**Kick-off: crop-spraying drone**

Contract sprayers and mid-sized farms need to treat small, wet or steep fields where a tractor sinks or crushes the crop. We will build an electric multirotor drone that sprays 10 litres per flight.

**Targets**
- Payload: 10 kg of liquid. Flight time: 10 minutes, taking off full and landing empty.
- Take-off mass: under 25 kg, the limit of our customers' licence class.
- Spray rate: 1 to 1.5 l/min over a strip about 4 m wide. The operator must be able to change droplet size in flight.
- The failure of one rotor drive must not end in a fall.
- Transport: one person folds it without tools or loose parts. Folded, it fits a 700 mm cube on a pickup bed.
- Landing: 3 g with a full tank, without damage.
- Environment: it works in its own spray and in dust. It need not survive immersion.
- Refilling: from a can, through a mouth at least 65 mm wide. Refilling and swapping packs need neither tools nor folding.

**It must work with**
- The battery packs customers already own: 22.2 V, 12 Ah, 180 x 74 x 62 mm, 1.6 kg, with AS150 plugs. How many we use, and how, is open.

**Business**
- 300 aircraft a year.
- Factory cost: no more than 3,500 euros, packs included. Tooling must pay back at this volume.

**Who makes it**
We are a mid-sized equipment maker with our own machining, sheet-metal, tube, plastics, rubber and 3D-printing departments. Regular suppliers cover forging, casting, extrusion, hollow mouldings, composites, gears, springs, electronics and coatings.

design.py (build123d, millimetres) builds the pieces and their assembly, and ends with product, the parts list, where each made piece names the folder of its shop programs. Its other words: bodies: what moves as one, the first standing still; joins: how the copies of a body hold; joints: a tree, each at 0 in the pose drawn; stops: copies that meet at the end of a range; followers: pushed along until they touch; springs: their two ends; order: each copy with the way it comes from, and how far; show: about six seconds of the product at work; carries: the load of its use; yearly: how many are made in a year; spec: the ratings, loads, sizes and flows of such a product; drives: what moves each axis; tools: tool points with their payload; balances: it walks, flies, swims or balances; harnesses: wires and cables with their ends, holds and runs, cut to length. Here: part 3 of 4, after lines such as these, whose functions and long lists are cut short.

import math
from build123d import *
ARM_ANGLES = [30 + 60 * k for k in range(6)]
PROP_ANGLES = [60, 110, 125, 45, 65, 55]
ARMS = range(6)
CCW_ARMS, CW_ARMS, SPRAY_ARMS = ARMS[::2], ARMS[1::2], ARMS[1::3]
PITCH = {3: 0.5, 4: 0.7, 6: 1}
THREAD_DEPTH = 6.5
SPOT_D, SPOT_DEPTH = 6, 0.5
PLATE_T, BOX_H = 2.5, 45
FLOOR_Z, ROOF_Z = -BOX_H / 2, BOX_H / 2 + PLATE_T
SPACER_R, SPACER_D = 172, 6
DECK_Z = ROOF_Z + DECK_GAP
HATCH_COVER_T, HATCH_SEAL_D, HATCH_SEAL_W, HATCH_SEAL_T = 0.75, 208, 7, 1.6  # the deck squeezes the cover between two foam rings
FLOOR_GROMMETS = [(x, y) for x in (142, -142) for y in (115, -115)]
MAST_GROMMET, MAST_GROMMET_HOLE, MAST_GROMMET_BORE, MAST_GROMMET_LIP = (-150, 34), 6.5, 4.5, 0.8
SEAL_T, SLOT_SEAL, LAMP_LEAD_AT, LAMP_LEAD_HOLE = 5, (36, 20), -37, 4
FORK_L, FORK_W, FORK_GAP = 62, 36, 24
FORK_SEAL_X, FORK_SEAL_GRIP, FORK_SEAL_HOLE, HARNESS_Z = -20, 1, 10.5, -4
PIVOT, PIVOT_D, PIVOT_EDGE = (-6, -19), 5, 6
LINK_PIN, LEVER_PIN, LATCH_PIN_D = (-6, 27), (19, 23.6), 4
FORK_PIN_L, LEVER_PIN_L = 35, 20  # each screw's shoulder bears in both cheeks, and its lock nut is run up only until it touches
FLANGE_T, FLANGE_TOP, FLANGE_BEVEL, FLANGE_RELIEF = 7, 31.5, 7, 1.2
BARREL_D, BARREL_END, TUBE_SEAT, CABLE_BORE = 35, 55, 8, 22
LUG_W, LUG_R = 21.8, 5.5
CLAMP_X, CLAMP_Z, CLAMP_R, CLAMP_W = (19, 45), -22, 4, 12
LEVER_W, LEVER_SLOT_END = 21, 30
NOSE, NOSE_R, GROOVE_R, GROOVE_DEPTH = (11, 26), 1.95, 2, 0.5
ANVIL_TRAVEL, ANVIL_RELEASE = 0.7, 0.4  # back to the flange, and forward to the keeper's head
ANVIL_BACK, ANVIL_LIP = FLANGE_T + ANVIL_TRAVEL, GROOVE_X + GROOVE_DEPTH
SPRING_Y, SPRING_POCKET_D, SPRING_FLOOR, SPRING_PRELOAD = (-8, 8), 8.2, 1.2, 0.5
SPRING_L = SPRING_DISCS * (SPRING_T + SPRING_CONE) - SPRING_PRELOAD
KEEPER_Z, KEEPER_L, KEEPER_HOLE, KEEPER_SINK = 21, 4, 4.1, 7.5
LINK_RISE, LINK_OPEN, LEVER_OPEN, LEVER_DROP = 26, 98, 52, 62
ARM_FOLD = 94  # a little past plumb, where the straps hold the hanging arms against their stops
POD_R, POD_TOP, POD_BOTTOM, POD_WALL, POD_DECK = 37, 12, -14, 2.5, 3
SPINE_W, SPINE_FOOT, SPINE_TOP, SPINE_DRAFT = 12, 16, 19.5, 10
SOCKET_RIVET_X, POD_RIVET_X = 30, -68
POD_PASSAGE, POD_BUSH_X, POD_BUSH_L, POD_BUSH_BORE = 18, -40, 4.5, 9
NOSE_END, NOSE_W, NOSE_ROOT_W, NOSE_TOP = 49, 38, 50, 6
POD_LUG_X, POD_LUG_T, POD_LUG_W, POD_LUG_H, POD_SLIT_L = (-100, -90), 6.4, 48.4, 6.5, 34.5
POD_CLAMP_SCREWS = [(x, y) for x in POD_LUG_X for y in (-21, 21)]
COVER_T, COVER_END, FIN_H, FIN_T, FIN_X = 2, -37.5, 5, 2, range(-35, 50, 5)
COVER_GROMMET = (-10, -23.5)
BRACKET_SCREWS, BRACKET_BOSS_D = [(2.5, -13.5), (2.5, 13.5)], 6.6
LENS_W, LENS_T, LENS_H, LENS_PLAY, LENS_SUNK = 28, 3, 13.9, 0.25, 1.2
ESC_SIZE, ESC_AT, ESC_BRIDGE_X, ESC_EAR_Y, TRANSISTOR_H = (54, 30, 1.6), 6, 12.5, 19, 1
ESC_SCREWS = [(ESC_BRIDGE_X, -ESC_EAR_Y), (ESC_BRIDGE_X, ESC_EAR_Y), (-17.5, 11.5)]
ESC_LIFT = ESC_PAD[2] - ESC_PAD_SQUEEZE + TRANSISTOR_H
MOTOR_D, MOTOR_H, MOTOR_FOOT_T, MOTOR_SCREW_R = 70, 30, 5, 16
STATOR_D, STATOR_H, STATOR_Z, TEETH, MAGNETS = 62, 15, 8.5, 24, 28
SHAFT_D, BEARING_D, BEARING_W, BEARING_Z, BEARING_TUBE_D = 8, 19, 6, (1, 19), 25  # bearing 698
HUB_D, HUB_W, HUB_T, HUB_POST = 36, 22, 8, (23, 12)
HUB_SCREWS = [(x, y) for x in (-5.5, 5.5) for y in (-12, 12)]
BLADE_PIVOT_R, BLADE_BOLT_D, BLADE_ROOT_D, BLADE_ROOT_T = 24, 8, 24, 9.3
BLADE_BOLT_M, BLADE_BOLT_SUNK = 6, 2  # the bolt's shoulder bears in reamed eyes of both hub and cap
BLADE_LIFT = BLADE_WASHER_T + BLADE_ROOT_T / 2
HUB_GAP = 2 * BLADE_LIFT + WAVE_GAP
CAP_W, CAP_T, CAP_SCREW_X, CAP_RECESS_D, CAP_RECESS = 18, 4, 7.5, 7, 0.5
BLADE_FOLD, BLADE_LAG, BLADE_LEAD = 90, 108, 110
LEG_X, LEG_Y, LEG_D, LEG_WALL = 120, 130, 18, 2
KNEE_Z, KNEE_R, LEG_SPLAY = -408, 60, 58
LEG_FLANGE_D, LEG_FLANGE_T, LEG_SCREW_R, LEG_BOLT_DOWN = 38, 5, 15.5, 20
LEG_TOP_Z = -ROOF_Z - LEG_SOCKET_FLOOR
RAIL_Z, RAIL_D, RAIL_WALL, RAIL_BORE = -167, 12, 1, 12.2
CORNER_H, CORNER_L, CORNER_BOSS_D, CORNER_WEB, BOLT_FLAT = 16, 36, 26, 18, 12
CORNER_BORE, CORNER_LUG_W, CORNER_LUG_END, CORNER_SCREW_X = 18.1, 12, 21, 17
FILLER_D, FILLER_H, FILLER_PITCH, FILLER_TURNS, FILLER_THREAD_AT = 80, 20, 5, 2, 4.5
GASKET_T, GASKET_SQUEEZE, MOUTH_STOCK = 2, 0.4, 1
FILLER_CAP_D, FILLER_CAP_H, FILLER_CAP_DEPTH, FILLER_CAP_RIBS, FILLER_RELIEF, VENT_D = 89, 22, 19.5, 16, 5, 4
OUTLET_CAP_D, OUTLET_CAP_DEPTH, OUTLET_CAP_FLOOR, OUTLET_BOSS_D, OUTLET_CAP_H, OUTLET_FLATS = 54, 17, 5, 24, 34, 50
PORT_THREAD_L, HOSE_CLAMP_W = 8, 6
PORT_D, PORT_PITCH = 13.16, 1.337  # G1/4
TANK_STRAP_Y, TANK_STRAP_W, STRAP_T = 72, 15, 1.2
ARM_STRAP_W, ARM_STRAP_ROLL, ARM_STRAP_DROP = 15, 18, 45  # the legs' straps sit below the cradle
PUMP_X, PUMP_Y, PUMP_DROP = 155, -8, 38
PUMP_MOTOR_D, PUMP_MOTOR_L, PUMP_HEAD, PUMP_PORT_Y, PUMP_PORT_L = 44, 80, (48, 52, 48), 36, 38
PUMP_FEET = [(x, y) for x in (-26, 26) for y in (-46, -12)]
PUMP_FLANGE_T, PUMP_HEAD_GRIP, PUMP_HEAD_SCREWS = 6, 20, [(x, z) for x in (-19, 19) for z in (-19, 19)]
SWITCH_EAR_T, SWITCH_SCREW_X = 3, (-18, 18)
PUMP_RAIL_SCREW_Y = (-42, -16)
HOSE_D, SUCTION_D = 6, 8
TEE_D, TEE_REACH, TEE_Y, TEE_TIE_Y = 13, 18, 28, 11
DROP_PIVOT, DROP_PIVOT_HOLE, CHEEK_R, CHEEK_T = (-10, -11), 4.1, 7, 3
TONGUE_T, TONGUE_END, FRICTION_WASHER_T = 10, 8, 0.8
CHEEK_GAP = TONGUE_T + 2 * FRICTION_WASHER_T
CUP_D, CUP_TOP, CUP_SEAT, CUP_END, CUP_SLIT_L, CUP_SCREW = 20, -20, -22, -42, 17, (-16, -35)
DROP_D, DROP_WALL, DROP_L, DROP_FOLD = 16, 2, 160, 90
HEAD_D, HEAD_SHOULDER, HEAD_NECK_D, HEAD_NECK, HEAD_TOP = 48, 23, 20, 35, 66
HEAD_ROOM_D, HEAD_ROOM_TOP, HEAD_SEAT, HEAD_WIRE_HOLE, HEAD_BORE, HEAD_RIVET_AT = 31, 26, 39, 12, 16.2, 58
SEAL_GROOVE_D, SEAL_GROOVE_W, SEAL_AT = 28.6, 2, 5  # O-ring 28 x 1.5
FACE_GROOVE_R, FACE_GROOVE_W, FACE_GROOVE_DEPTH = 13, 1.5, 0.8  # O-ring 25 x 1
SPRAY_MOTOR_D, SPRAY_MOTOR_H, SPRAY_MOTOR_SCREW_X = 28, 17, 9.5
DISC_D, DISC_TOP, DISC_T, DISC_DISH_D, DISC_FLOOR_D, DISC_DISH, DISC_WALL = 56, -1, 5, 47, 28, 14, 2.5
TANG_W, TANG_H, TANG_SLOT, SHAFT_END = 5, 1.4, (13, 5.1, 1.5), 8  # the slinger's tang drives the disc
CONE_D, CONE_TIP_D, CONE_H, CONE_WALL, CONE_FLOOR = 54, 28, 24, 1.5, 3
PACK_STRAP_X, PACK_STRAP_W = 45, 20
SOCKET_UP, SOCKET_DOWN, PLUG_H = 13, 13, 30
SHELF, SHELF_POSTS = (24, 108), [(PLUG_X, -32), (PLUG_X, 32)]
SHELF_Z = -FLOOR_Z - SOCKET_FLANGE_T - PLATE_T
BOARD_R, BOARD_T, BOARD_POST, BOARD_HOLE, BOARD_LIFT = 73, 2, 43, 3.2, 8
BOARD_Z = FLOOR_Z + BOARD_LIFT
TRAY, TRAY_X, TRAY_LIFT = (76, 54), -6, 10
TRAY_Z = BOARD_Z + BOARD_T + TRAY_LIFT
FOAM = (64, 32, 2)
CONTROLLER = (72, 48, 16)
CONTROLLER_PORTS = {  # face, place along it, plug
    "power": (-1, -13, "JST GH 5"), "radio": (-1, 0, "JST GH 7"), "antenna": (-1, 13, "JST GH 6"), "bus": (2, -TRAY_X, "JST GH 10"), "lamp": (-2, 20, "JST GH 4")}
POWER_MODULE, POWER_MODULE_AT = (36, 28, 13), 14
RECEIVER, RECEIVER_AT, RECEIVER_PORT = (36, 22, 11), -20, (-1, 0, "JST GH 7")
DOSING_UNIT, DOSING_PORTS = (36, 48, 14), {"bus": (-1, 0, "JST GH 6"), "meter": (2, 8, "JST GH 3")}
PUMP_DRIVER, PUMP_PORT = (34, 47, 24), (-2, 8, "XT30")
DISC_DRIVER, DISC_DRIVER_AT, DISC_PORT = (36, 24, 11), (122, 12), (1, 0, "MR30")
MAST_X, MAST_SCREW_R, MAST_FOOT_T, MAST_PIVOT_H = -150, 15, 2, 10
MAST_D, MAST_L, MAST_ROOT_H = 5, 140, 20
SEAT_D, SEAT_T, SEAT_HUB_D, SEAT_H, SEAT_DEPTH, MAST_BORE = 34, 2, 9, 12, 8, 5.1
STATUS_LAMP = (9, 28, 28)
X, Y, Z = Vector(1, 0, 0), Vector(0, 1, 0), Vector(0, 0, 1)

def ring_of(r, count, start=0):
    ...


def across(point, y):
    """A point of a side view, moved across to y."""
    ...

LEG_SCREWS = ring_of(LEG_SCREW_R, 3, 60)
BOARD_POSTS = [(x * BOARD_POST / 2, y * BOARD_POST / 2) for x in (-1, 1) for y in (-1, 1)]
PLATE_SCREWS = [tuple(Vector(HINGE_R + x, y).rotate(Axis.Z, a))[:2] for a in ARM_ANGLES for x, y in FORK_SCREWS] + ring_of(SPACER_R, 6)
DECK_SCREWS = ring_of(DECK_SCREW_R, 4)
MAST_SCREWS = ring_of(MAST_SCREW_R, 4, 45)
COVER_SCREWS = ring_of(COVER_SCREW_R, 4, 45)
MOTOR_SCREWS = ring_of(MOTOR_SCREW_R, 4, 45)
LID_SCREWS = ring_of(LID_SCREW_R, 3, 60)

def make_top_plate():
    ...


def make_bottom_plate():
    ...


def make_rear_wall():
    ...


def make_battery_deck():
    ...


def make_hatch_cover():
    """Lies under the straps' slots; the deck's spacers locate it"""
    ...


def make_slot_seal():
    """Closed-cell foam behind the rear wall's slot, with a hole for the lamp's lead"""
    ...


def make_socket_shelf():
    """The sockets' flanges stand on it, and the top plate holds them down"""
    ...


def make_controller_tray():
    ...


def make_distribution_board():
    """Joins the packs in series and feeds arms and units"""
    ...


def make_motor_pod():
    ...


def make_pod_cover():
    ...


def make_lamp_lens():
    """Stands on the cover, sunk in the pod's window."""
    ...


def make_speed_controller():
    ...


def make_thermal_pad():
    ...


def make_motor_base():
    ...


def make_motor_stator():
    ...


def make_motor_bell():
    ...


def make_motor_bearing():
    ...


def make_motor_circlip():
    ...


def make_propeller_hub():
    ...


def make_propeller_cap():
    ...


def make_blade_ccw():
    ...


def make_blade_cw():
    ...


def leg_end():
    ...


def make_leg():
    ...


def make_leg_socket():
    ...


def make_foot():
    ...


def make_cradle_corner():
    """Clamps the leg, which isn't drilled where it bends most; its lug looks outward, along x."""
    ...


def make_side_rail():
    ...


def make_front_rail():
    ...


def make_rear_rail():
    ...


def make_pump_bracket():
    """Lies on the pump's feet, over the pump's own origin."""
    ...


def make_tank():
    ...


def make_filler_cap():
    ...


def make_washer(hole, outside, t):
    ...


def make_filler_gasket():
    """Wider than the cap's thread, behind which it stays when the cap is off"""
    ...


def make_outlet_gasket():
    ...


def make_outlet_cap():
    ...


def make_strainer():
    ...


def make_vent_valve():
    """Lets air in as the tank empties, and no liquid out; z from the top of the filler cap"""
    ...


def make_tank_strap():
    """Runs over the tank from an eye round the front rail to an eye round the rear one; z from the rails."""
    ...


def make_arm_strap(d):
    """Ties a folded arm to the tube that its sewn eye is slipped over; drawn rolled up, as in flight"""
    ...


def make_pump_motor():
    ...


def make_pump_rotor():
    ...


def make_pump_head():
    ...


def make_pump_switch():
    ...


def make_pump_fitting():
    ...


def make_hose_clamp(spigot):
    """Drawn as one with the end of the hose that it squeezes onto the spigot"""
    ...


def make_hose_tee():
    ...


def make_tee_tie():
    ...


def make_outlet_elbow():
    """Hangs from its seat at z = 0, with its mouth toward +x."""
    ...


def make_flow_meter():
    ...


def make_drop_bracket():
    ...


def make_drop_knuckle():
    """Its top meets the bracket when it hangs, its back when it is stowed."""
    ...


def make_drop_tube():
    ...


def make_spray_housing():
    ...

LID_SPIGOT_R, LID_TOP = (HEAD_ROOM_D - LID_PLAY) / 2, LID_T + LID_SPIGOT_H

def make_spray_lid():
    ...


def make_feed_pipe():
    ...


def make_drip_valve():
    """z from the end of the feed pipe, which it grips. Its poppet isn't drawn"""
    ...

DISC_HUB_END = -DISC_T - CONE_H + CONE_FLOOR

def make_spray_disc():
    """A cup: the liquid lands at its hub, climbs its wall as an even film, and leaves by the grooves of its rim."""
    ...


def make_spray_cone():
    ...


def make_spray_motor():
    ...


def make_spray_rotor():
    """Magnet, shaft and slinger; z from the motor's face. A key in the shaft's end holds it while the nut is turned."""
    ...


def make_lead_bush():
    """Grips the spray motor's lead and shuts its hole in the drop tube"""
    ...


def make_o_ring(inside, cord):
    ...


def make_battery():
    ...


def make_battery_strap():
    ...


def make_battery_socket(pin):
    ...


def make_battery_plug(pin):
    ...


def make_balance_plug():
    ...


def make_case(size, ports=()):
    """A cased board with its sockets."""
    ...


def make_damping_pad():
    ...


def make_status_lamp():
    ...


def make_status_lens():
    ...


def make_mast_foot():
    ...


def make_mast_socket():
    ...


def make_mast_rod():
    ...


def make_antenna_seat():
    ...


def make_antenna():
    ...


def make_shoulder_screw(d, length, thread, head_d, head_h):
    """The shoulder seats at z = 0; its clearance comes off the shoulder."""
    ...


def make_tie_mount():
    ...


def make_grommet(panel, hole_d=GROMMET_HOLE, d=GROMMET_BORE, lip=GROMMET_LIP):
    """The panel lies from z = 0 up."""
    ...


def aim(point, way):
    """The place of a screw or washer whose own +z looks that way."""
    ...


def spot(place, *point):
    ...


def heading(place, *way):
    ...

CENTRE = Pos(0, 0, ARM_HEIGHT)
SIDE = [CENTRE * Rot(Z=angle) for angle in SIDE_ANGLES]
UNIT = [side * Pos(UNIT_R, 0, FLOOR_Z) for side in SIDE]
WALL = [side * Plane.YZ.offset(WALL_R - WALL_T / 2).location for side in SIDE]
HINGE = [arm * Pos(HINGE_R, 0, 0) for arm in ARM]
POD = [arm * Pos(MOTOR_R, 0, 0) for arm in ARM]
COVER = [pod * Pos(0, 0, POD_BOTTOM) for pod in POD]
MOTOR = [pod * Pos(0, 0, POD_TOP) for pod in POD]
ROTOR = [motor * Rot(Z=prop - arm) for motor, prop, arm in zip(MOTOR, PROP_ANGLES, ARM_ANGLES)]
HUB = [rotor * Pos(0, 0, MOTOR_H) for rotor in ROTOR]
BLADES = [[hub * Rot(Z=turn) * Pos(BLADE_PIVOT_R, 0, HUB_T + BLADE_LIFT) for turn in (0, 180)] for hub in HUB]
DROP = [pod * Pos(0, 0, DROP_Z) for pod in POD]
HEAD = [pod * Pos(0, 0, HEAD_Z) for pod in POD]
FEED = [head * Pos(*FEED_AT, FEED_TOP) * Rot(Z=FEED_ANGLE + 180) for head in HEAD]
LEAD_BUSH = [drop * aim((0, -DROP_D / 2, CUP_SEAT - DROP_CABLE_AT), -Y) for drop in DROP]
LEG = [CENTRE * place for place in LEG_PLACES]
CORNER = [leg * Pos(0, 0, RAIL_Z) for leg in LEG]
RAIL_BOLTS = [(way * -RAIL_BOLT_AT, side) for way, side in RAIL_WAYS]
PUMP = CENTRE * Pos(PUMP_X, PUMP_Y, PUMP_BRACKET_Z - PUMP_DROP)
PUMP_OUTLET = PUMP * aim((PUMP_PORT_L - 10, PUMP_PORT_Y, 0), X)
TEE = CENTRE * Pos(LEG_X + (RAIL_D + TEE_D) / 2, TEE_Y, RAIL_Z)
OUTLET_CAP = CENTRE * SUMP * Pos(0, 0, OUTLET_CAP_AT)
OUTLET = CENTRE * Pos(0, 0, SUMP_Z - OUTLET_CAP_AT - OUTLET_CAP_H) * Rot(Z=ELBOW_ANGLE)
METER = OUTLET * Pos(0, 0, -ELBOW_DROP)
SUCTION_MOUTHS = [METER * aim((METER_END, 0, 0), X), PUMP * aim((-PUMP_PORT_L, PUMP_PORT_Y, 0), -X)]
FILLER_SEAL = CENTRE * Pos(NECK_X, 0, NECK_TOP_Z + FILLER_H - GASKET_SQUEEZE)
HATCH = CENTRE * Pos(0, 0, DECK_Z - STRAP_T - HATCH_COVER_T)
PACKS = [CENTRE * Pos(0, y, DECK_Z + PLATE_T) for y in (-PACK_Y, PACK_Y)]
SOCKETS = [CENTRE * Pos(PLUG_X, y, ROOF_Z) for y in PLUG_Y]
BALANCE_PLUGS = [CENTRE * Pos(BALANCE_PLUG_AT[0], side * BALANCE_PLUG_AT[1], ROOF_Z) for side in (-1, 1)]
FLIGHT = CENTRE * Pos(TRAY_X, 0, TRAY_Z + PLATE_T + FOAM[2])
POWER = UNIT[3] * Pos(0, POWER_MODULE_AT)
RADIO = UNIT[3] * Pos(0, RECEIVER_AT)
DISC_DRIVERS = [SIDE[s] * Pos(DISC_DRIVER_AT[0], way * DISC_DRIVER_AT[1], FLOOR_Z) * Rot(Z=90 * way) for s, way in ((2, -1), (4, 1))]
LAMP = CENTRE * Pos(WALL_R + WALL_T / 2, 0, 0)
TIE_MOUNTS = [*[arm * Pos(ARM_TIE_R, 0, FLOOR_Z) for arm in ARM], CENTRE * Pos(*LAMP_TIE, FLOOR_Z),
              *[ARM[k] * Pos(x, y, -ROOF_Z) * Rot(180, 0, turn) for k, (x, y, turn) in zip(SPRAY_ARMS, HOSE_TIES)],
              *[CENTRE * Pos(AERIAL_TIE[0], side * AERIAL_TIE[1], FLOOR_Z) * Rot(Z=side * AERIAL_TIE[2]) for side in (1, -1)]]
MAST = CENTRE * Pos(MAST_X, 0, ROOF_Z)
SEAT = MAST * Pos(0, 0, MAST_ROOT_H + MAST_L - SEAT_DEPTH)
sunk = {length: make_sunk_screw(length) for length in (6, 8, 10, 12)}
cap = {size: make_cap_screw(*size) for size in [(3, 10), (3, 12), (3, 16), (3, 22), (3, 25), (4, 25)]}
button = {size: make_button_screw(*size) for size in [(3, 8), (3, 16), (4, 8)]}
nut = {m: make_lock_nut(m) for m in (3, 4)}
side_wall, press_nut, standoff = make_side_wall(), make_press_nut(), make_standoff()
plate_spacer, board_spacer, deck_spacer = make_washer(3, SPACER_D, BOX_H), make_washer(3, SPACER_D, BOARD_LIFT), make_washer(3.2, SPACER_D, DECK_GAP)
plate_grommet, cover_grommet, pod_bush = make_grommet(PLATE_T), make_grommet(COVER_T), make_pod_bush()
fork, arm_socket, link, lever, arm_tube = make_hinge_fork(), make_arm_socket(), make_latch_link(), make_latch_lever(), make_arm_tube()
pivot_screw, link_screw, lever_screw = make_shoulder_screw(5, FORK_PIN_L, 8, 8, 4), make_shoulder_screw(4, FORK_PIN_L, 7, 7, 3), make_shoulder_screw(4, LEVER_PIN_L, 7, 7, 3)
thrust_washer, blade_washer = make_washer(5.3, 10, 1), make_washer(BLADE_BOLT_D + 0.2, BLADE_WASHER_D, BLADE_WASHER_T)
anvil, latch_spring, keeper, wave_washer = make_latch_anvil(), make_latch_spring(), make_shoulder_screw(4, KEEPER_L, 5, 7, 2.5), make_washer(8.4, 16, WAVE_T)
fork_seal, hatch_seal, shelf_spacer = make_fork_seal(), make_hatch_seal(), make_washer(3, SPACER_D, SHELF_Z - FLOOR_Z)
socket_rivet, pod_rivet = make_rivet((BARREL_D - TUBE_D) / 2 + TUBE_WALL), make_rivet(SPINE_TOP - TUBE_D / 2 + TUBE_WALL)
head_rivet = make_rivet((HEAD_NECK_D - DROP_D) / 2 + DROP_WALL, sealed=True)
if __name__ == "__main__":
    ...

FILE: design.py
    pod, cover, lens, esc, thermal_pad = make_motor_pod(), make_pod_cover(), make_lamp_lens(), make_speed_controller(), make_thermal_pad()
    motor_base, stator, bell, bearing, circlip = make_motor_base(), make_motor_stator(), make_motor_bell(), make_motor_bearing(), make_motor_circlip()
    hub, hub_cap, blade_ccw, blade_cw = make_propeller_hub(), make_propeller_cap(), make_blade_ccw(), make_blade_cw()
    blade_bolt = make_shoulder_screw(BLADE_BOLT_D, BLADE_BOLT_SUNK + HUB_GAP + CAP_T, HUB_T - BLADE_BOLT_SUNK, 12, 2.5)
    leg, leg_socket, foot, corner, side_rail = make_leg(), make_leg_socket(), make_foot(), make_cradle_corner(), make_side_rail()
    tank_strap, tee_tie, tie_mount = make_tank_strap(), make_tee_tie(), make_tie_mount()
    leg_strap, rail_strap = make_arm_strap(LEG_D), make_arm_strap(RAIL_D)
    drop_bracket, knuckle, drop_tube, friction_washer = make_drop_bracket(), make_drop_knuckle(), make_drop_tube(), make_washer(4.3, 9, FRICTION_WASHER_T)
    housing, lid, lid_seal, motor_seal, feed_pipe = make_spray_housing(), make_spray_lid(), make_o_ring(28, 1.5), make_o_ring(25, 1), make_feed_pipe()
    lead_bush, drip_valve, suction_clamp = make_lead_bush(), make_drip_valve(), make_hose_clamp(SUCTION_D - 1)
    spray_motor, spray_rotor, disc, cone, disc_driver = make_spray_motor(), make_spray_rotor(), make_spray_disc(), make_spray_cone(), make_case(DISC_DRIVER, [DISC_PORT])
    battery, battery_strap, balance_plug = make_battery(), make_battery_strap(), make_balance_plug()
    red_socket, red_plug, black_socket, black_plug = make_battery_socket(pin=True), make_battery_plug(pin=False), make_battery_socket(pin=False), make_battery_plug(pin=True)

    assembly = Compound(children=[
        CENTRE * Pos(0, 0, -ROOF_Z) * make_bottom_plate(),  # Bottom plate-1
        CENTRE * Pos(0, 0, -FLOOR_Z) * make_top_plate(),  # Top plate-1
        WALL[0] * make_rear_wall(),  # Rear wall-1
        WALL[0] * Pos(0, 0, -SEAL_T) * make_slot_seal(),  # Slot seal-1
        *[place * side_wall for place in WALL[1:]],  # Side wall
        *[side * Pos(SPACER_R, 0, FLOOR_Z) * plate_spacer for side in SIDE],  # Plate spacer
        *[CENTRE * aim((x, y, -ROOF_Z), -Z) * sunk[8] for x, y in PLATE_SCREWS],  # Bottom screw
        *[CENTRE * Pos(x, y, ROOF_Z) * sunk[8] for x, y in PLATE_SCREWS],  # Top screw
        *[CENTRE * Pos(x, y, -ROOF_Z) * plate_grommet for x, y in FLOOR_GROMMETS],  # Plate grommet
        CENTRE * Pos(*MAST_GROMMET, -FLOOR_Z) * make_grommet(PLATE_T, MAST_GROMMET_HOLE, MAST_GROMMET_BORE, MAST_GROMMET_LIP),  # Mast grommet-1
        *[place * tie_mount for place in TIE_MOUNTS],  # Tie mount
        *[CENTRE * aim((x, y, -FLOOR_Z), -Z) * press_nut for x, y in DECK_SCREWS],  # Press nut
        *[CENTRE * Pos(x, y, ROOF_Z) * deck_spacer for x, y in DECK_SCREWS],  # Deck spacer
        *[HATCH * Pos(0, 0, z) * hatch_seal for z in (-HATCH_SEAL_T, HATCH_COVER_T)],  # Hatch seal
        HATCH * make_hatch_cover(),  # Hatch cover-1
        CENTRE * Pos(0, 0, DECK_Z) * make_battery_deck(),  # Battery deck-1
        *[CENTRE * Pos(x, y, DECK_Z + PLATE_T) * sunk[10] for x, y in DECK_SCREWS],  # Deck screw
        *[place * battery for place in PACKS],  # Battery
        *[place * Pos(x, 0, -PLATE_T) * battery_strap for place in PACKS for x in (-PACK_STRAP_X, PACK_STRAP_X)],  # Battery strap
        *[CENTRE * Pos(x, y, FLOOR_Z) * shelf_spacer for x, y in SHELF_POSTS],  # Shelf spacer
        CENTRE * Pos(0, 0, SHELF_Z) * make_socket_shelf(),  # Socket shelf-1

        *[CENTRE * aim((x, y, z), way) * sunk[8] for z, way in ((-ROOF_Z, -Z), (SHELF_Z + PLATE_T, Z)) for x, y in SHELF_POSTS],  # Shelf screw
        *[place * red_socket for place in SOCKETS[::2]],  # Red socket
        *[place * black_socket for place in SOCKETS[1::2]],  # Black socket
        *[place * Pos(0, 0, SOCKET_UP) * red_plug for place in SOCKETS[::2]],  # Red plug
        *[place * Pos(0, 0, SOCKET_UP) * black_plug for place in SOCKETS[1::2]],  # Black plug
        *[place * balance_plug for place in BALANCE_PLUGS],  # Balance plug
        *[CENTRE * aim((x, y, -ROOF_Z), -Z) * sunk[6] for x, y in BOARD_POSTS],  # Board screw
        *[CENTRE * Pos(x, y, FLOOR_Z) * board_spacer for x, y in BOARD_POSTS],  # Board spacer
        CENTRE * Pos(0, 0, BOARD_Z) * make_distribution_board(),  # Distribution board-1
        *[CENTRE * Pos(x, y, BOARD_Z + BOARD_T) * standoff for x, y in BOARD_POSTS],  # Tray standoff
        CENTRE * Pos(0, 0, TRAY_Z) * make_controller_tray(),  # Controller tray-1
        *[CENTRE * Pos(x, y, TRAY_Z + PLATE_T) * sunk[8] for x, y in BOARD_POSTS],  # Tray screw
        FLIGHT * Pos(0, 0, -FOAM[2]) * make_damping_pad(),  # Damping pad-1
        FLIGHT * make_case(CONTROLLER, CONTROLLER_PORTS.values()),  # Flight controller-1
        POWER * make_case(POWER_MODULE),  # Power module-1
        RADIO * make_case(RECEIVER, [RECEIVER_PORT]),  # Receiver-1
        UNIT[5] * make_case(DOSING_UNIT, DOSING_PORTS.values()),  # Dosing controller-1
        UNIT[1] * make_case(PUMP_DRIVER, [PUMP_PORT]),  # Pump driver-1
        *[place * disc_driver for place in DISC_DRIVERS],  # Disc driver
        LAMP * make_status_lamp(),  # Status lamp-1
        LAMP * Pos(STATUS_LAMP[0], 0, 0) * make_status_lens(),  # Status lens-1
        MAST * make_mast_foot(),  # Mast foot-1
        MAST * make_mast_socket(),  # Mast socket-1
        *[MAST * Pos(x, y, MAST_FOOT_T) * cap[3, 10] for x, y in MAST_SCREWS],  # Mast screw
        *[MAST * aim((x, y, -PLATE_T), -Z) * nut[3] for x, y in MAST_SCREWS],  # Mast nut
        MAST * Pos(0, 0, MAST_ROOT_H) * make_mast_rod(),  # Mast rod-1
        SEAT * make_antenna_seat(),  # Antenna seat-1
        SEAT * Pos(0, 0, SEAT_H) * make_antenna(),  # Antenna-1
        *[place * fork for place in HINGE],  # Hinge fork
        *[place * Plane.YZ.offset(FORK_SEAL_X).location * fork_seal for place in HINGE],  # Fork seal
        *[HINGE[k] * arm_socket for k in ARMS],  # Arm socket
        *[HINGE[k] * aim(across(PIVOT, FORK_W / 2 - FORK_PIN_L), Y) * pivot_screw for k in ARMS],  # Pivot screw
        *[HINGE[k] * aim(across(PIVOT, -FORK_W / 2), -Y) * nut[4] for k in ARMS],  # Pivot nut
        *[HINGE[k] * aim(across(PIVOT, side * (LUG_W / 2 + 0.05)), Y * side) * thrust_washer for k in ARMS for side in (-1, 1)],  # Thrust washer
        *[HINGE[k] * link for k in ARMS],  # Latch link
        *[HINGE[k] * aim(across(LINK_PIN, FORK_W / 2 - FORK_PIN_L), Y) * link_screw for k in ARMS],  # Link screw
        *[HINGE[k] * aim(across(LINK_PIN, -FORK_W / 2), -Y) * nut[3] for k in ARMS],  # Link nut
        *[HINGE[k] * lever for k in ARMS],  # Latch lever
        *[HINGE[k] * aim(across(LEVER_PIN, LEVER_W / 2 - LEVER_PIN_L), Y) * lever_screw for k in ARMS],  # Lever screw
        *[HINGE[k] * aim(across(LEVER_PIN, -LEVER_W / 2), -Y) * nut[3] for k in ARMS],  # Lever nut
        *[HINGE[k] * anvil for k in ARMS],  # Latch anvil
        *[HINGE[k] * aim((SPRING_FLOOR, y, NOSE[1]), X) * latch_spring for k in ARMS for y in SPRING_Y],  # Latch spring
        *[HINGE[k] * aim((ANVIL_BACK, 0, KEEPER_Z), -X) * keeper for k in ARMS],  # Anvil screw
        *[HINGE[k] * aim((x, CLAMP_W / 2 - SPOT_DEPTH, CLAMP_Z), Y) * cap[3, 10] for k in ARMS for x in CLAMP_X],  # Socket clamp screw
        *[HINGE[k] * aim((SOCKET_RIVET_X, side * BARREL_D / 2, 0), Y * side) * socket_rivet for k in ARMS for side in (-1, 1)],  # Socket rivet
        *[HINGE[k] * Pos(TUBE_SEAT, 0, 0) * arm_tube for k in ARMS],  # Arm tube
        *[POD[k] * pod for k in ARMS],  # Motor pod
        *[POD[k] * Pos(x, y, POD_LUG_H) * cap[3, 12] for k in ARMS for x, y in POD_CLAMP_SCREWS],  # Pod clamp screw
        *[POD[k] * Pos(POD_RIVET_X, 0, SPINE_TOP) * pod_rivet for k in ARMS],  # Pod rivet
        *[POD[k] * Pos(POD_BUSH_X, 0, 0) * pod_bush for k in ARMS],  # Pod bush
        *[COVER[k] * cover for k in ARMS],  # Pod cover
        *[COVER[k] * aim((x, y, -COVER_T), -Z) * button[3, 8] for k in ARMS for x, y in COVER_SCREWS],  # Cover screw
        *[COVER[k] * Pos(NOSE_END - LENS_SUNK - LENS_T / 2, 0, 0) * lens for k in ARMS],  # Lamp lens
        *[COVER[k] * Pos(ESC_BRIDGE_X, 0, 0) * thermal_pad for k in ARMS],  # Thermal pad
        *[COVER[k] * Pos(0, 0, ESC_LIFT) * esc for k in ARMS],  # Speed controller
        *[COVER[k] * Pos(x, y, ESC_LIFT + ESC_SIZE[2]) * button[3, 8] for k in ARMS for x, y in ESC_SCREWS],  # Controller screw
        *[MOTOR[k] * motor_base for k in ARMS],  # Motor base
        *[MOTOR[k] * Pos(0, 0, STATOR_Z) * stator for k in ARMS],  # Motor stator
        *[MOTOR[k] * Pos(0, 0, z) * bearing for k in ARMS for z in BEARING_Z],  # Motor bearing
        *[ROTOR[k] * bell for k in ARMS],  # Motor bell
        *[ROTOR[k] * Pos(0, 0, 0.15) * circlip for k in ARMS],  # Motor circlip
        *[MOTOR[k] * aim((x, y, -POD_DECK), -Z) * button[4, 8] for k in ARMS for x, y in MOTOR_SCREWS],  # Motor screw
        *[HUB[k] * hub for k in ARMS],  # Propeller hub
        *[HUB[k] * Pos(x, y, HUB_T) * cap[3, 12] for k in ARMS for x, y in HUB_SCREWS],  # Hub screw
        *[place * blade_ccw for k in CCW_ARMS for place in BLADES[k]],  # Propeller blade CCW
        *[place * blade_cw for k in CW_ARMS for place in BLADES[k]],  # Propeller blade CW
        *[place * Pos(0, 0, z) * blade_washer for k in ARMS for place in BLADES[k] for z in (-BLADE_LIFT, BLADE_ROOT_T / 2)],  # Blade washer
        *[place * Pos(0, 0, BLADE_LIFT) * wave_washer for k in ARMS for place in BLADES[k]],  # Wave washer
        *[HUB[k] * Pos(0, 0, HUB_T + HUB_GAP) * hub_cap for k in ARMS],  # Propeller cap
        *[HUB[k] * Pos(x, 0, HUB_T + HUB_GAP + CAP_T) * button[3, 8] for k in ARMS for x in (-CAP_SCREW_X, CAP_SCREW_X)],  # Cap screw
        *[place * Pos(0, 0, -BLADE_LIFT - BLADE_BOLT_SUNK) * blade_bolt for k in ARMS for place in BLADES[k]],  # Blade bolt
        *[place * Pos(0, 0, -ROOF_Z) * leg_socket for place in LEG],  # Leg socket
        *[place * Pos(x, y, FLOOR_Z) * button[3, 8] for place in LEG for x, y in LEG_SCREWS],  # Leg socket screw
        *[place * Pos(0, 0, LEG_TOP_Z) * leg for place in LEG],  # Leg
        *[place * aim((BOLT_FLAT, 0, -ROOF_Z - LEG_BOLT_DOWN), X) * cap[3, 25] for place in LEG],  # Leg bolt
        *[place * aim(Z * LEG_TOP_Z + leg_end(), Z.rotate(Axis.Y, -LEG_SPLAY)) * foot for place in LEG],  # Foot
        *[place * corner for place in CORNER],  # Cradle corner
        *[place * aim((CORNER_SCREW_X, CORNER_LUG_W / 2, 0), Y) * cap[3, 12] for place in CORNER],  # Corner bolt
        *[CENTRE * Pos(0, y, RAIL_Z) * Rot(Z=90) * side_rail for y in (LEG_Y, -LEG_Y)],  # Side rail
        CENTRE * Pos(-LEG_X, 0, RAIL_Z) * make_front_rail(),  # Front rail-1
        CENTRE * Pos(LEG_X, 0, RAIL_Z) * make_rear_rail(),  # Rear rail-1
        *[place * aim(at + way * (CORNER_H / 2), way) * cap[3, 22] for place in CORNER for at, way in RAIL_BOLTS],  # Rail bolt
        *[place * aim(at - way * (CORNER_H / 2), -way) * nut[3] for place in CORNER for at, way in RAIL_BOLTS],  # Rail nut
        CENTRE * make_tank(),  # Tank-1
        *[CENTRE * Pos(0, y, RAIL_Z) * tank_strap for y in (-TANK_STRAP_Y, TANK_STRAP_Y)],  # Tank strap
        *[place * Pos(0, 0, -ARM_STRAP_DROP) * leg_strap for place in CORNER],  # Leg strap
        *[CENTRE * Plane((-ARM_STRAP_W / 2, y, RAIL_Z), x_dir=-Z, z_dir=X).location * rail_strap for y in (LEG_Y, -LEG_Y)],  # Rail strap
        FILLER_SEAL * make_filler_gasket(),  # Filler gasket-1
        FILLER_SEAL * Pos(0, 0, GASKET_T - FILLER_CAP_DEPTH) * make_filler_cap(),  # Filler cap-1
        FILLER_SEAL * Pos(0, 0, GASKET_T - FILLER_CAP_DEPTH + FILLER_CAP_H) * make_vent_valve(),  # Vent valve-1
        OUTLET_CAP * make_outlet_cap(),  # Outlet cap-1
        OUTLET_CAP * Pos(0, 0, OUTLET_CAP_DEPTH - GASKET_T) * make_outlet_gasket(),  # Outlet gasket-1
        OUTLET_CAP * aim((0, 0, OUTLET_CAP_DEPTH), -Z) * make_strainer(),  # Strainer-1
        OUTLET * make_outlet_elbow(),  # Outlet elbow-1
        METER * make_flow_meter(),  # Flow meter-1
        *[place * suction_clamp for place in SUCTION_MOUTHS],  # Suction clamp
        PUMP * Pos(0, 0, PUMP_DROP) * make_pump_bracket(),  # Pump bracket-1
        *[CENTRE * Pos(LEG_X, PUMP_Y + y, RAIL_Z + RAIL_D / 2) * button[3, 16] for y in PUMP_RAIL_SCREW_Y],  # Pump bracket screw
        PUMP * make_pump_motor(),  # Pump motor-1
        PUMP * make_pump_rotor(),  # Pump rotor-1
        PUMP * make_pump_head(),  # Pump head-1
        PUMP * Pos(0, PUMP_HEAD[1], 0) * make_pump_switch(),  # Pump switch-1
        *[PUMP * aim(across(at, PUMP_HEAD_GRIP), Y) * cap[3, 25] for at in PUMP_HEAD_SCREWS],  # Pump head screw
        *[PUMP * aim((x, PUMP_HEAD[1] + SWITCH_EAR_T, 0), Y) * button[3, 8] for x in SWITCH_SCREW_X],  # Pump switch screw
        *[PUMP * aim((x, y, PUMP_DROP - 9), -Z) * cap[3, 16] for x, y in PUMP_FEET],  # Pump screw
        PUMP_OUTLET * make_pump_fitting(),  # Pump fitting-1
        TEE * make_hose_tee(),  # Hose tee-1
        *[TEE * Pos(-RAIL_D / 2, y, 0) * tee_tie for y in (-TEE_TIE_Y, TEE_TIE_Y)],  # Tee tie
        *[DROP[k] * drop_bracket for k in SPRAY_ARMS],  # Drop bracket
        *[DROP[k] * aim(at, -Z) * cap[3, 10] for k in SPRAY_ARMS for at in BRACKET_SCREWS],  # Bracket screw
        *[COVER[k] * Pos(*COVER_GROMMET, -COVER_T) * cover_grommet for k in SPRAY_ARMS],  # Cover grommet
        *[DROP[k] * knuckle for k in SPRAY_ARMS],  # Drop knuckle
        *[DROP[k] * aim(across(DROP_PIVOT, side * TONGUE_T / 2), Y * side) * friction_washer for k in SPRAY_ARMS for side in (-1, 1)],  # Friction washer
        *[DROP[k] * aim(across(DROP_PIVOT, -CHEEK_GAP / 2 - CHEEK_T), -Y) * cap[4, 25] for k in SPRAY_ARMS],  # Drop bolt
        *[DROP[k] * aim(across(DROP_PIVOT, CHEEK_GAP / 2 + CHEEK_T), Y) * nut[4] for k in SPRAY_ARMS],  # Drop nut
        *[DROP[k] * aim(across(CUP_SCREW, TONGUE_T / 2), Y) * cap[3, 10] for k in SPRAY_ARMS],  # Knuckle clamp screw
        *[DROP[k] * Pos(0, 0, CUP_SEAT) * drop_tube for k in SPRAY_ARMS],  # Drop tube
        *[LEAD_BUSH[k] * lead_bush for k in SPRAY_ARMS],  # Lead bush
        *[HEAD[k] * housing for k in SPRAY_ARMS],  # Spray housing
        *[HEAD[k] * aim((0, HEAD_NECK_D / 2, HEAD_RIVET_AT), Y) * head_rivet for k in SPRAY_ARMS],  # Head rivet
        *[FEED[k] * feed_pipe for k in SPRAY_ARMS],  # Feed pipe
        *[FEED[k] * drip_valve for k in SPRAY_ARMS],  # Drip valve
        *[HEAD[k] * lid for k in SPRAY_ARMS],  # Spray lid
        *[HEAD[k] * Pos(0, 0, SEAL_AT) * lid_seal for k in SPRAY_ARMS],  # Lid O-ring
        *[HEAD[k] * Pos(0, 0, LID_TOP - FACE_GROOVE_DEPTH / 2) * motor_seal for k in SPRAY_ARMS],  # Motor O-ring
        *[HEAD[k] * aim(at, -Z) * sunk[8] for k in SPRAY_ARMS for at in LID_SCREWS],  # Lid screw
        *[HEAD[k] * Pos(0, 0, LID_TOP) * spray_motor for k in SPRAY_ARMS],  # Spray motor
        *[HEAD[k] * Pos(0, 0, LID_TOP) * spray_rotor for k in SPRAY_ARMS],  # Spray motor shaft
        *[HEAD[k] * aim(at, -Z) * sunk[12] for k in SPRAY_ARMS for at in ring_of(SPRAY_MOTOR_SCREW_X, 2)],  # Spray motor screw
        *[HEAD[k] * Pos(0, 0, DISC_TOP) * disc for k in SPRAY_ARMS],  # Spray disc
        *[HEAD[k] * Pos(0, 0, DISC_TOP - DISC_T) * cone for k in SPRAY_ARMS[:1]],  # Red cone
        *[HEAD[k] * Pos(0, 0, DISC_TOP - DISC_T) * cone for k in SPRAY_ARMS[1:]],  # Purple cone
        *[HEAD[k] * aim((0, 0, DISC_TOP - DISC_T - CONE_H), -Z) * nut[4] for k in SPRAY_ARMS],  # Cone nut
    ])


# ======== The product
def copies(name, count=1, which=0):
    """The names of one set of copies: the screws of arm number `which`, say."""
    return [f"{name}-{which * count + i + 1}" for i in range(count)]


def sets(which, *names):
    """The same for several pieces; each is a name, or a name and a count."""
    return [copy for name in names for copy in (copies(name, 1, which) if isinstance(name, str) else copies(*name, which))]


def blades_of(k):
    return copies("Propeller blade CW" if k % 2 else "Propeller blade CCW", 2, k // 2)


def made(material, finish, *names, **more):
    return {name: {"folder": name.lower().replace(" ", "_"), "material": material, "finish": finish, **more} for name in names}


def standard(size, *names):
    return {name: {"bought": size, "material": "stainless steel 304", "finish": "stainless steel"} for name in names}


def bought(name, material, finish, grams, *threads, **more):
    return {"bought": name, "material": material, "finish": finish, "grams": grams, **({"threads": list(threads)} if threads else {}), **more}


def thread(male, d, start, end, pitch=None):
    return {"male": male, "d": d, "pitch": pitch or PITCH[d], "from": list(start), "to": list(end)}


def put(names, way=None, travel=30, **more):
    return {"put": [names] if isinstance(names, str) else names, **({"from": list(way), "travel": travel} if way else {}), **more}


ALLOY, HARD_ALLOY, CAST_ALLOY = "aluminium 6061-T6", "aluminium 7075-T6", "aluminium A380"
LAMINATE, ACETAL, STEEL = "phenolic laminate", "acetal (POM)", "stainless steel 304"
CARBON, BLACK, GREY, ANODISED = "#26282b plastic", "black plastic", "grey anodised", "black anodised"
ROTOR_MOTOR = "brushless outrunner motor 6215, 180 KV, 44.4 V, 2200 W, sensorless"
SPRAY_MOTOR = "brushless motor 2817, 12 V, 25 W, 10000 rpm, sensorless, with two sealed ball bearings"
DIAPHRAGM_PUMP = "diaphragm pump 12 V 30 W, 3 l/min, 4 bar, with pressure switch and suppressed motor"
MAST_HINGE = "folding antenna mast hinge with locking collar, 5 mm rod"
STATUS_LED = "RGB LED status module 5 V 0.5 W"
CONES = ["Red cone-1", "Purple cone-1"]

PIECES = {
    **made(LAMINATE, CARBON, "Bottom plate", "Top plate", "Rear wall", "Side wall", "Battery deck", "Controller tray", "Socket shelf", "Arm tube", "Drop tube"),
    **made(ALLOY, GREY, "Hinge fork", "Arm socket", "Propeller cap"),
    **made(HARD_ALLOY, GREY, "Latch link", "Latch lever", "Latch anvil"),
    **made(HARD_ALLOY, ANODISED, "Mast rod"),
    **made(ALLOY, ANODISED, "Propeller hub", "Leg", "Leg socket", "Cradle corner", "Side rail", "Front rail", "Rear rail", "Pump bracket",
           "Drop bracket", "Drop knuckle", "Spray housing", "Spray lid", "Antenna seat"),
    **made(ALLOY, "red anodised", "Red cone", folder="spray_cone"),
    **made(ALLOY, "purple anodised", "Purple cone", folder="spray_cone"),
    **made(CAST_ALLOY, "black paint", "Motor pod", "Pod cover"),
    **made("PC", "#35e08a plastic", "Lamp lens"),
    **made("PA6-GF30", "#2e3238 plastic", "Propeller blade CCW", "Propeller blade CW"),
    **made("rubber EPDM", "black rubber", "Foot", "Filler gasket", "Outlet gasket"),
    **made("foam", "dark grey foam", "Damping pad", "Hatch seal", "Fork seal", "Slot seal"),
    **made("PET", BLACK, "Hatch cover"),
    **made(ACETAL, BLACK, "Spray disc"),
    **made(ACETAL, "white plastic", "Outlet cap"),
    **made("PP", "white plastic", "Filler cap"),
    **made("HDPE", "#f0d010 plastic", "Tank"),
    **made("stainless steel 316", "stainless steel", "Feed pipe"),
    **made("FR4", "black", "Distribution board"),
    # Every screw that has no lock nut and runs in metal is set with medium thread lock.
    **standard("ISO10642 M3x6", "Board screw"),
    **standard("ISO10642 M3x8", "Bottom screw", "Top screw", "Tray screw", "Shelf screw", "Lid screw"),
    **standard("ISO10642 M3x10", "Deck screw"),
    **standard("ISO10642 M3x12", "Spray motor screw"),
    **standard("ISO4762 M3x10", "Mast screw", "Socket clamp screw", "Bracket screw", "Knuckle clamp screw"),
    **standard("ISO4762 M3x12", "Pod clamp screw", "Hub screw", "Corner bolt"),
    **standard("ISO4762 M3x16", "Pump screw"),
    **standard("ISO4762 M3x22", "Rail bolt"),
    **standard("ISO4762 M3x25", "Leg bolt", "Pump head screw"),
    **standard("ISO4762 M4x25", "Drop bolt"),
    **standard("ISO7380 M3x8", "Cover screw", "Controller screw", "Cap screw", "Leg socket screw", "Pump switch screw"),
    **standard("ISO7380 M3x16", "Pump bracket screw"),
    **standard("ISO7380 M4x8", "Motor screw"),
    **standard("ISO10511 M3", "Mast nut", "Rail nut", "Link nut", "Lever nut"),
    **standard("ISO10511 M4", "Drop nut", "Cone nut", "Pivot nut"),
    **standard("DIN137 M8", "Wave washer"),
    "Press nut": bought("knurled broaching nut M3 for laminate, 4.2 mm hole, stainless", STEEL, "stainless steel", 0.3, thread(False, 3, (0, 0, 1.5), (0, 0, -1.5))),
    "Friction washer": {"bought": "NYLON M4"},
    "Lid O-ring": {"bought": "ORING 28x1.5", "material": "rubber FKM"},
    "Motor O-ring": {"bought": "ORING 25x1", "material": "rubber FKM"},
    "Plate spacer": bought("aluminium round spacer M3 x 45, threaded, outside 6", "aluminium", ANODISED, 2.7, thread(False, 3, (0, 0, 0), (0, 0, BOX_H))),
    "Shelf spacer": bought("aluminium round spacer M3 x 40, threaded, outside 6", "aluminium", ANODISED, 2.4, thread(False, 3, (0, 0, 0), (0, 0, SHELF_Z - FLOOR_Z))),
    "Board spacer": bought("aluminium round spacer M3 x 8, threaded, outside 6", "aluminium", "aluminium", 0.5, thread(False, 3, (0, 0, 0), (0, 0, BOARD_LIFT))),
    "Deck spacer": bought("aluminium round spacer M3 x 3, plain, outside 6", "aluminium", ANODISED, 0.2),
    "Tray standoff": bought("male-female hexagon standoff M3 x 10 + 6, 5.5 across flats, stainless", STEEL, "stainless steel", 2,
                            thread(True, 3, (0, 0, 0), (0, 0, -6)), thread(False, 3, (0, 0, TRAY_LIFT), (0, 0, TRAY_LIFT - 7))),
    "Pivot screw": bought("shoulder screw 5 x 35, M4, 12.9, zinc flake", "alloy steel 12.9", "zinc steel", 7.4, thread(True, 4, (0, 0, 0), (0, 0, -8))),
    "Link screw": bought("shoulder screw 4 x 35, M3, stainless", STEEL, "stainless steel", 4.6, thread(True, 3, (0, 0, 0), (0, 0, -7))),
    "Lever screw": bought("shoulder screw 4 x 20, M3, stainless", STEEL, "stainless steel", 3.1, thread(True, 3, (0, 0, 0), (0, 0, -7))),
    "Anvil screw": bought("shoulder screw 4 x 4, M3, stainless, thread lock", STEEL, "stainless steel", 1.3, thread(True, 3, (0, 0, 0), (0, 0, -5))),
    "Latch spring": bought("stack of 8 disc springs DIN 2093 A, 8 x 4.2 x 0.4, in series, stainless, free length 4.8", STEEL, "stainless steel", 0.9, flexible=True),
    "Blade bolt": bought("low-head shoulder screw 8 x 18, M6, stainless, thread lock", STEEL, "stainless steel", 10.3,
                         thread(True, BLADE_BOLT_M, (0, 0, 0), (0, 0, BLADE_BOLT_SUNK - HUB_T))),
    "Thrust washer": bought("ptfe washer M5, 5.3 x 10 x 1", "ptfe", "white plastic", 0.12),
    "Blade washer": bought("ptfe washer M8, 8.2 x 22 x 1", "ptfe", "white plastic", 0.7),
    "Socket rivet": bought("blind rivet 3.2 x 8, dome, aluminium, grip 3.5 to 5", "aluminium", "aluminium", 0.4, set=True),
    "Pod rivet": bought("blind rivet 3.2 x 10, dome, aluminium, grip 5 to 7", "aluminium", "aluminium", 0.4, set=True),
    "Head rivet": bought("closed-end blind rivet 3.2 x 9.5, dome, aluminium, grip 3.5 to 5", "aluminium", "aluminium", 0.4, set=True),
    "Plate grommet": bought("rubber grommet for a 10 mm hole, 10 x 7, 2.5 mm panel", "rubber EPDM", "black rubber", 0.4),
    "Mast grommet": bought("rubber grommet for a 6.5 mm hole, 6.5 x 4.5, 2.5 mm panel", "rubber EPDM", "black rubber", 0.2),
    "Cover grommet": bought("rubber grommet for a 10 mm hole, 10 x 7, 2 mm panel", "rubber EPDM", "black rubber", 0.4),
    "Pod bush": bought("tapered rubber cable bush 18 x 4.5, for 9 mm cable", "rubber EPDM", "black rubber", 1),
    "Lead bush": bought("rubber cable bush for a 7 mm hole, for 3.5 mm cable", "rubber EPDM", "black rubber", 0.2),
    "Vent valve": bought("duckbill vent valve for a 4 mm hole", "silicone", "white rubber", 0.1),
    "Drip valve": bought("push-in anti-drip check valve 0.3 bar with 1.2 mm orifice, 6 to 4 mm tube, 10 bar, FKM seals", "pbt", BLACK, 5),
    "Suction clamp": bought("one-ear hose clip 10, stainless", STEEL, "stainless steel", 0.9),
    "Battery": bought("lithium polymer battery pack 6S, 22.2 V, 12 Ah, 25C", "lithium polymer", "#555a62 plastic", 1600),
    "Battery strap": bought("hook-and-loop strap 20 x 340", "fabric", "black fabric", 7, flexible=True),
    "Tank strap": bought("hook-and-loop webbing strap 15 x 800", "fabric", "black fabric", 15, flexible=True),
    "Leg strap": bought("hook-and-loop strap 15 x 280 with sewn eye", "fabric", "black fabric", 4, flexible=True),
    "Rail strap": bought("hook-and-loop strap 15 x 260 with sewn eye", "fabric", "black fabric", 4, flexible=True),
    "Tee tie": bought("cable tie 3.6 x 140, black UV-stabilised nylon, 180 N", "pa66", BLACK, 0.7, flexible=True),
    "Tie mount": bought("self-adhesive cable tie mount 13 x 13", "pa66", BLACK, 0.5),
    "Red socket": bought("AS150 anti-spark connector, shrouded male, flanged, red, 150 A", "PA6", "#d8281e plastic", 7),
    "Black socket": bought("AS150 connector, sleeved female, flanged, black, 150 A", "PA6", BLACK, 7),
    "Red plug": bought("AS150 anti-spark connector, sleeved female, red, 150 A", "PA6", "#d8281e plastic", 8),
    "Black plug": bought("AS150 connector, shrouded male, black, 150 A", "PA6", BLACK, 8),
    "Balance plug": bought("JST XH 7 balance plug in its guard", "PA6", "white plastic", 2),
    "Flight controller": bought("flight controller with gyroscopes, accelerometers and barometer, 5 V 3 W", "aluminium", ANODISED, 87),
    "Power module": bought("power module 12S to 5 V 3 A, with voltage sensing and fuse", "aluminium", ANODISED, 35),
    "Receiver": bought("2.4 GHz radio receiver with data link and two aerials, 5 V 0.5 W", "ABS", BLACK, 15),
    "Dosing controller": bought("dosing controller with flow meter input, 5 V 1 W", "ABS", BLACK, 30),
    "Pump driver": bought("pump driver 15-60 V to 12 V 6 A, potted, with current limit", "ABS", BLACK, 55),
    "Disc driver": bought("brushless driver 15-60 V in, 12 V 5 A out, potted, with current limit", "ABS", BLACK, 18),
    "Status lamp": bought(STATUS_LED, "ASA", BLACK, 11),
    "Status lens": bought(STATUS_LED, "PC", "white plastic", 0.2),
    "Mast foot": bought(MAST_HINGE, "aluminium", ANODISED, 6),
    "Mast socket": bought(MAST_HINGE, "aluminium", ANODISED, 5),
    "Antenna": bought("GNSS receiver and compass, 5 V 0.5 W", "ASA", "white plastic", 45),
    "Speed controller": bought("field-oriented speed controller board 12S 80 A, potted, with navigation LED", "FR4", "#1d5c34 plastic", 38),
    "Thermal pad": bought("self-adhesive thermal pad 24 x 16 x 1, 6 W/mK", "silicone", "light blue rubber", 1.2),
    "Motor base": bought(ROTOR_MOTOR, "aluminium 7075", ANODISED, 55, *[thread(False, 4, (x, y, 0), (x, y, MOTOR_FOOT_T + 2)) for x, y in MOTOR_SCREWS]),
    "Motor stator": bought(ROTOR_MOTOR, "copper on silicon steel", "copper", 170),
    "Motor bearing": bought(ROTOR_MOTOR, "bearing steel", "steel", 7),
    "Motor bell": bought(ROTOR_MOTOR, "aluminium and steel", ANODISED, 105, *[thread(False, 3, (x, y, MOTOR_H), (x, y, MOTOR_H - 4.5)) for x, y in HUB_SCREWS]),
    "Motor circlip": bought(ROTOR_MOTOR, "spring steel", "blackened steel", 0.3),
    "Spray motor": bought(SPRAY_MOTOR, STEEL, "stainless steel", 36, *[thread(False, 3, (x, y, 0), (x, y, 6)) for x, y in ring_of(SPRAY_MOTOR_SCREW_X, 2)]),
    "Spray motor shaft": bought(SPRAY_MOTOR, "stainless steel 420", "stainless steel", 14,
                                thread(True, 4, (0, 0, DISC_TOP + DISC_HUB_END - LID_TOP), (0, 0, DISC_TOP - DISC_T - CONE_H - LID_TOP - SHAFT_END))),
    "Pump motor": bought(DIAPHRAGM_PUMP, "steel and PA6-GF30", BLACK, 185, *[thread(False, 3, across(at, 0), across(at, -PUMP_FLANGE_T)) for at in PUMP_HEAD_SCREWS]),
    "Pump rotor": bought(DIAPHRAGM_PUMP, "steel and copper", "copper", 95),
    "Pump head": bought(DIAPHRAGM_PUMP, "PP", "#dcdcd4 plastic", 85, thread(True, PORT_D, (PUMP_PORT_L, PUMP_PORT_Y, 0), (PUMP_PORT_L - 10, PUMP_PORT_Y, 0), PORT_PITCH),
                        *[thread(False, 3, (x, PUMP_HEAD[1], 0), (x, PUMP_HEAD[1] - THREAD_DEPTH, 0)) for x in SWITCH_SCREW_X]),
    "Pump switch": bought(DIAPHRAGM_PUMP, "PA6", BLACK, 15),
    "Pump fitting": bought("push-in fitting G1/4 female, 6 mm tube, 10 bar, with sealing ring", "pbt", BLACK, 11, thread(False, PORT_D, (0, 0, 0), (0, 0, 10), PORT_PITCH)),
    "Hose tee": bought("push-in tee, 6 mm tube, 10 bar", "pbt", BLACK, 8),
    "Outlet elbow": bought("swivelling push-in elbow G1/4 with sealing ring, 8 mm tube, 10 bar", "pbt", BLACK, 14, thread(True, PORT_D, (0, 0, 0), (0, 0, PORT_THREAD_L), PORT_PITCH)),

    "Flow meter": bought("turbine flow meter 0.3 to 3 l/min, 5 V, 8 mm stem", "pom", BLACK, 18),
    "Strainer": bought("suction strainer G1/4, 18 x 30, 50 mesh", "PP", "blue plastic", 3, thread(True, PORT_D, (0, 0, 0), (0, 0, -PORT_THREAD_L), PORT_PITCH)),
}

MOTOR_FIXED, MOTOR_TURNING = ["Motor base", "Motor stator", ("Motor bearing", 2)], ["Motor bell", "Motor circlip"]
SOCKET_NAMES = ["Red socket-1", "Black socket-1", "Red socket-2", "Black socket-2"]
PLUG_NAMES = [name.replace("socket", "plug") for name in SOCKET_NAMES]
FLOOR_UNITS = ["Power module-1", "Receiver-1", "Dosing controller-1", "Pump driver-1", *copies("Disc driver", 2)]

BODIES = {"frame": ["Bottom plate-1"], "pump rotor": ["Pump rotor-1"], "filler cap": ["Filler cap-1", "Filler gasket-1", "Vent valve-1"],
          "mast": ["Mast socket-1", "Mast rod-1", "Antenna seat-1", "Antenna-1"]}
JOINS = [
    *[[name, "Top plate-1", "press"] for name in copies("Press nut", 4)],
    *[[name, "Hatch cover-1", "glue"] for name in copies("Hatch seal", 2)], ["Slot seal-1", "Rear wall-1", "glue"],
    *[[seal, fork, "glue"] for seal, fork in zip(copies("Fork seal", 6), copies("Hinge fork", 6))],
    *[[corner, leg, "clamp"] for corner, leg in zip(copies("Cradle corner", 4), copies("Leg", 4))],
    *[[plug, socket, "press"] for plug, socket in zip(PLUG_NAMES, SOCKET_NAMES)],  # sprung contacts that a hand pulls apart
    *[[name, "Top plate-1", "rests"] for name in copies("Balance plug", 2)],  # they hang on their leads
    *[[name, "Bottom plate-1", "glue"] for name in FLOOR_UNITS],  # double-sided foam tape
    *[[strap, held, "tie"] for n in range(2) for strap in copies("Battery strap", 2, n) for held in (f"Battery-{n + 1}", "Battery deck-1")],
    *[[strap, held, "tie"] for strap in copies("Tank strap", 2) for held in ("Front rail-1", "Rear rail-1", "Tank-1")],
    *[[strap, held, "tie"] for strap, held in zip(copies("Leg strap", 4) + copies("Rail strap", 2), copies("Leg", 4) + copies("Side rail", 2))],
    *[[tie, held, "tie"] for tie in copies("Tee tie", 2) for held in ("Hose tee-1", "Rear rail-1")],
    ["Damping pad-1", "Controller tray-1", "glue"], ["Flight controller-1", "Damping pad-1", "glue"],  # double-sided tape
    ["Status lamp-1", "Rear wall-1", "glue"], ["Antenna-1", "Antenna seat-1", "glue"],  # double-sided tape
    ["Mast rod-1", "Mast socket-1", "glue"], ["Antenna seat-1", "Mast rod-1", "glue"],
    *[[name, "Bottom plate-1", "glue"] for name in copies("Tie mount", len(TIE_MOUNTS))],
    *[[foot, leg, "press"] for foot, leg in zip(copies("Foot", 4), copies("Leg", 4))],
    ["Flow meter-1", "Outlet elbow-1", "press"],  # the elbow's toothed collet and seal grip its stem
    ["Suction clamp-1", "Flow meter-1", "clamp"], ["Suction clamp-2", "Pump head-1", "clamp"],
]
JOINTS = [
    {"name": "pump", "type": "hinge", "on": "frame", "moves": "pump rotor", "at": spot(PUMP, 0, -PUMP_MOTOR_L / 2, 0), "axis": [0, 1, 0]},
    {"name": "filler cap", "type": "screw", "on": "frame", "moves": "filler cap", "at": spot(FILLER_SEAL, 0, 0, 0), "axis": [0, 0, 1], "pitch": FILLER_PITCH,
     "range": [0, 1440], "comes_out": True},
    {"name": "mast", "type": "hinge", "on": "frame", "moves": "mast", "at": spot(MAST, 0, 0, MAST_PIVOT_H), "axis": [1, 0, 0], "range": [0, 90],
     "holds_by": ["Mast foot-1", "Mast socket-1"]},
]
STOPS, FOLLOWERS, SPRINGS = [], [], []
DRIVES = [{"joint": "pump", "by": ["Pump motor-1", "Pump rotor-1"], "rated": 0.07, "peak": 0.2, "speed": 18000}]
STOWED, LEVERS_OPEN, LINKS_OPEN, FOLDED, PARKED = {}, {}, {}, {}, {}


def hinge(name, on, place, point, axis, **more):
    """A hinge that moves the body of its own name."""
    JOINTS.append({"name": name, "type": "hinge", "on": on, "moves": name, "at": spot(place, *point), "axis": heading(place, *axis), **more})


for k in ARMS:
    n = k + 1
    BODIES[f"arm {n}"] = sets(k, "Arm socket", ("Latch spring", 2), ("Socket clamp screw", 2), ("Socket rivet", 2), "Arm tube", "Motor pod", ("Pod clamp screw", 4), "Pod rivet", "Pod bush", "Pod cover",
                              ("Cover screw", 4), "Lamp lens", "Thermal pad", "Speed controller", ("Controller screw", 3), ("Motor screw", 4), *MOTOR_FIXED)
    BODIES[f"anvil {n}"] = sets(k, "Latch anvil", "Anvil screw")
    BODIES[f"link {n}"] = sets(k, "Latch link")
    BODIES[f"lever {n}"] = sets(k, "Latch lever", "Lever screw", "Lever nut")
    BODIES[f"rotor {n}"] = sets(k, *MOTOR_TURNING, "Propeller hub", ("Hub screw", 4), ("Blade washer", 4), ("Wave washer", 2), "Propeller cap", ("Cap screw", 2), ("Blade bolt", 2))
    JOINS += [[f"Arm socket-{n}", f"Arm tube-{n}", "clamp"], [f"Motor pod-{n}", f"Arm tube-{n}", "clamp"], [f"Lamp lens-{n}", f"Motor pod-{n}", "glue"],
              [f"Pod bush-{n}", f"Motor pod-{n}", "press"], [f"Thermal pad-{n}", f"Pod cover-{n}", "glue"]]
    # To fold an arm, its hub is set across it, blades and drop tube are laid along it, and the latch is lifted off.
    parked = {f"rotor {n}": (ARM_ANGLES[k] + 90 - PROP_ANGLES[k]) % 360}
    stowed = {f"blade {n}a": BLADE_FOLD, f"blade {n}b": -BLADE_FOLD, **({f"drop tube {n}": DROP_FOLD} if k in SPRAY_ARMS else {})}
    lever_open, link_risen, link_open = {f"lever {n}": LEVER_OPEN}, {f"link {n}": LINK_RISE}, {f"link {n}": LINK_OPEN}
    latch = [f"Latch lever-{n}", f"Latch anvil-{n}"]
    for poses, pose in ((PARKED, parked), (STOWED, stowed), (LEVERS_OPEN, lever_open | link_risen), (LINKS_OPEN, link_open), (FOLDED, {f"arm {n}": ARM_FOLD})):
        poses.update(pose)
    # Shut, the lever's belly lies on the socket. Lifted, it turns about its nose and raises the link with it; on the raised link it swings freely.
    hinge(f"link {n}", "frame", HINGE[k], across(LINK_PIN, 0), -Y, range=[0, LINK_OPEN], holds_by=latch)
    hinge(f"lever {n}", f"link {n}", HINGE[k], across(LEVER_PIN, 0), -Y, range=[-LEVER_DROP, LEVER_OPEN], after=link_risen, holds_by=latch)
    hinge(f"arm {n}", "frame", HINGE[k], across(PIVOT, 0), Y, range=[0, ARM_FOLD], after={**lever_open, **link_open, **parked, **stowed},
          holds_by=latch)
    JOINTS.append({"name": f"anvil {n}", "type": "slide", "on": f"arm {n}", "moves": f"anvil {n}", "at": spot(HINGE[k], FLANGE_T, 0, NOSE[1]), "axis": heading(HINGE[k], *X),
                   "range": [-ANVIL_TRAVEL, ANVIL_RELEASE]})
    FOLLOWERS.append({"joint": f"anvil {n}", "between": latch[::-1], "toward": 1})
    SPRINGS += [{"copy": name, "from": [f"arm {n}", spot(HINGE[k], SPRING_FLOOR, y, NOSE[1])], "to": [f"anvil {n}", spot(HINGE[k], SPRING_FLOOR + SPRING_L, y, NOSE[1])]}
                for name, y in zip(copies("Latch spring", 2, k), SPRING_Y)]
    STOPS += [{"joint": f"anvil {n}", "at": at, "between": [f"{name}-{n}", f"Arm socket-{n}"]} for at, name in ((-ANVIL_TRAVEL, "Latch anvil"), (ANVIL_RELEASE, "Anvil screw"))]
    hinge(f"rotor {n}", f"arm {n}", MOTOR[k], (0, 0, MOTOR_H / 2), Z)
    for letter, place, name, washer in zip("ab", BLADES[k], blades_of(k), copies("Blade washer", 4, k)[1::2]):
        BODIES[f"blade {n}{letter}"] = [name]
        hinge(f"blade {n}{letter}", f"rotor {n}", place, (0, 0, 0), Z, range=[-BLADE_LAG, BLADE_LEAD] if k in CCW_ARMS else [-BLADE_LEAD, BLADE_LAG], holds_by=[washer, name])
    STOPS += [{"joint": f"arm {n}", "at": at, "between": [f"Arm socket-{n}", f"Hinge fork-{n}"]} for at in (0, ARM_FOLD)]
    STOPS += [{"joint": f"lever {n}", "at": at, "between": [f"Latch lever-{n}", f"{met}-{n}"]} for at, met in ((-LEVER_DROP, "Arm socket"), (LEVER_OPEN, "Latch link"))]
    STOPS.append({"joint": f"link {n}", "at": 0, "between": [f"Latch lever-{n}", f"Arm socket-{n}"]})
    DRIVES.append({"joint": f"rotor {n}", "by": [f"Motor stator-{n}", f"Motor bell-{n}"], "rated": 1.3, "peak": 3, "speed": 37800})
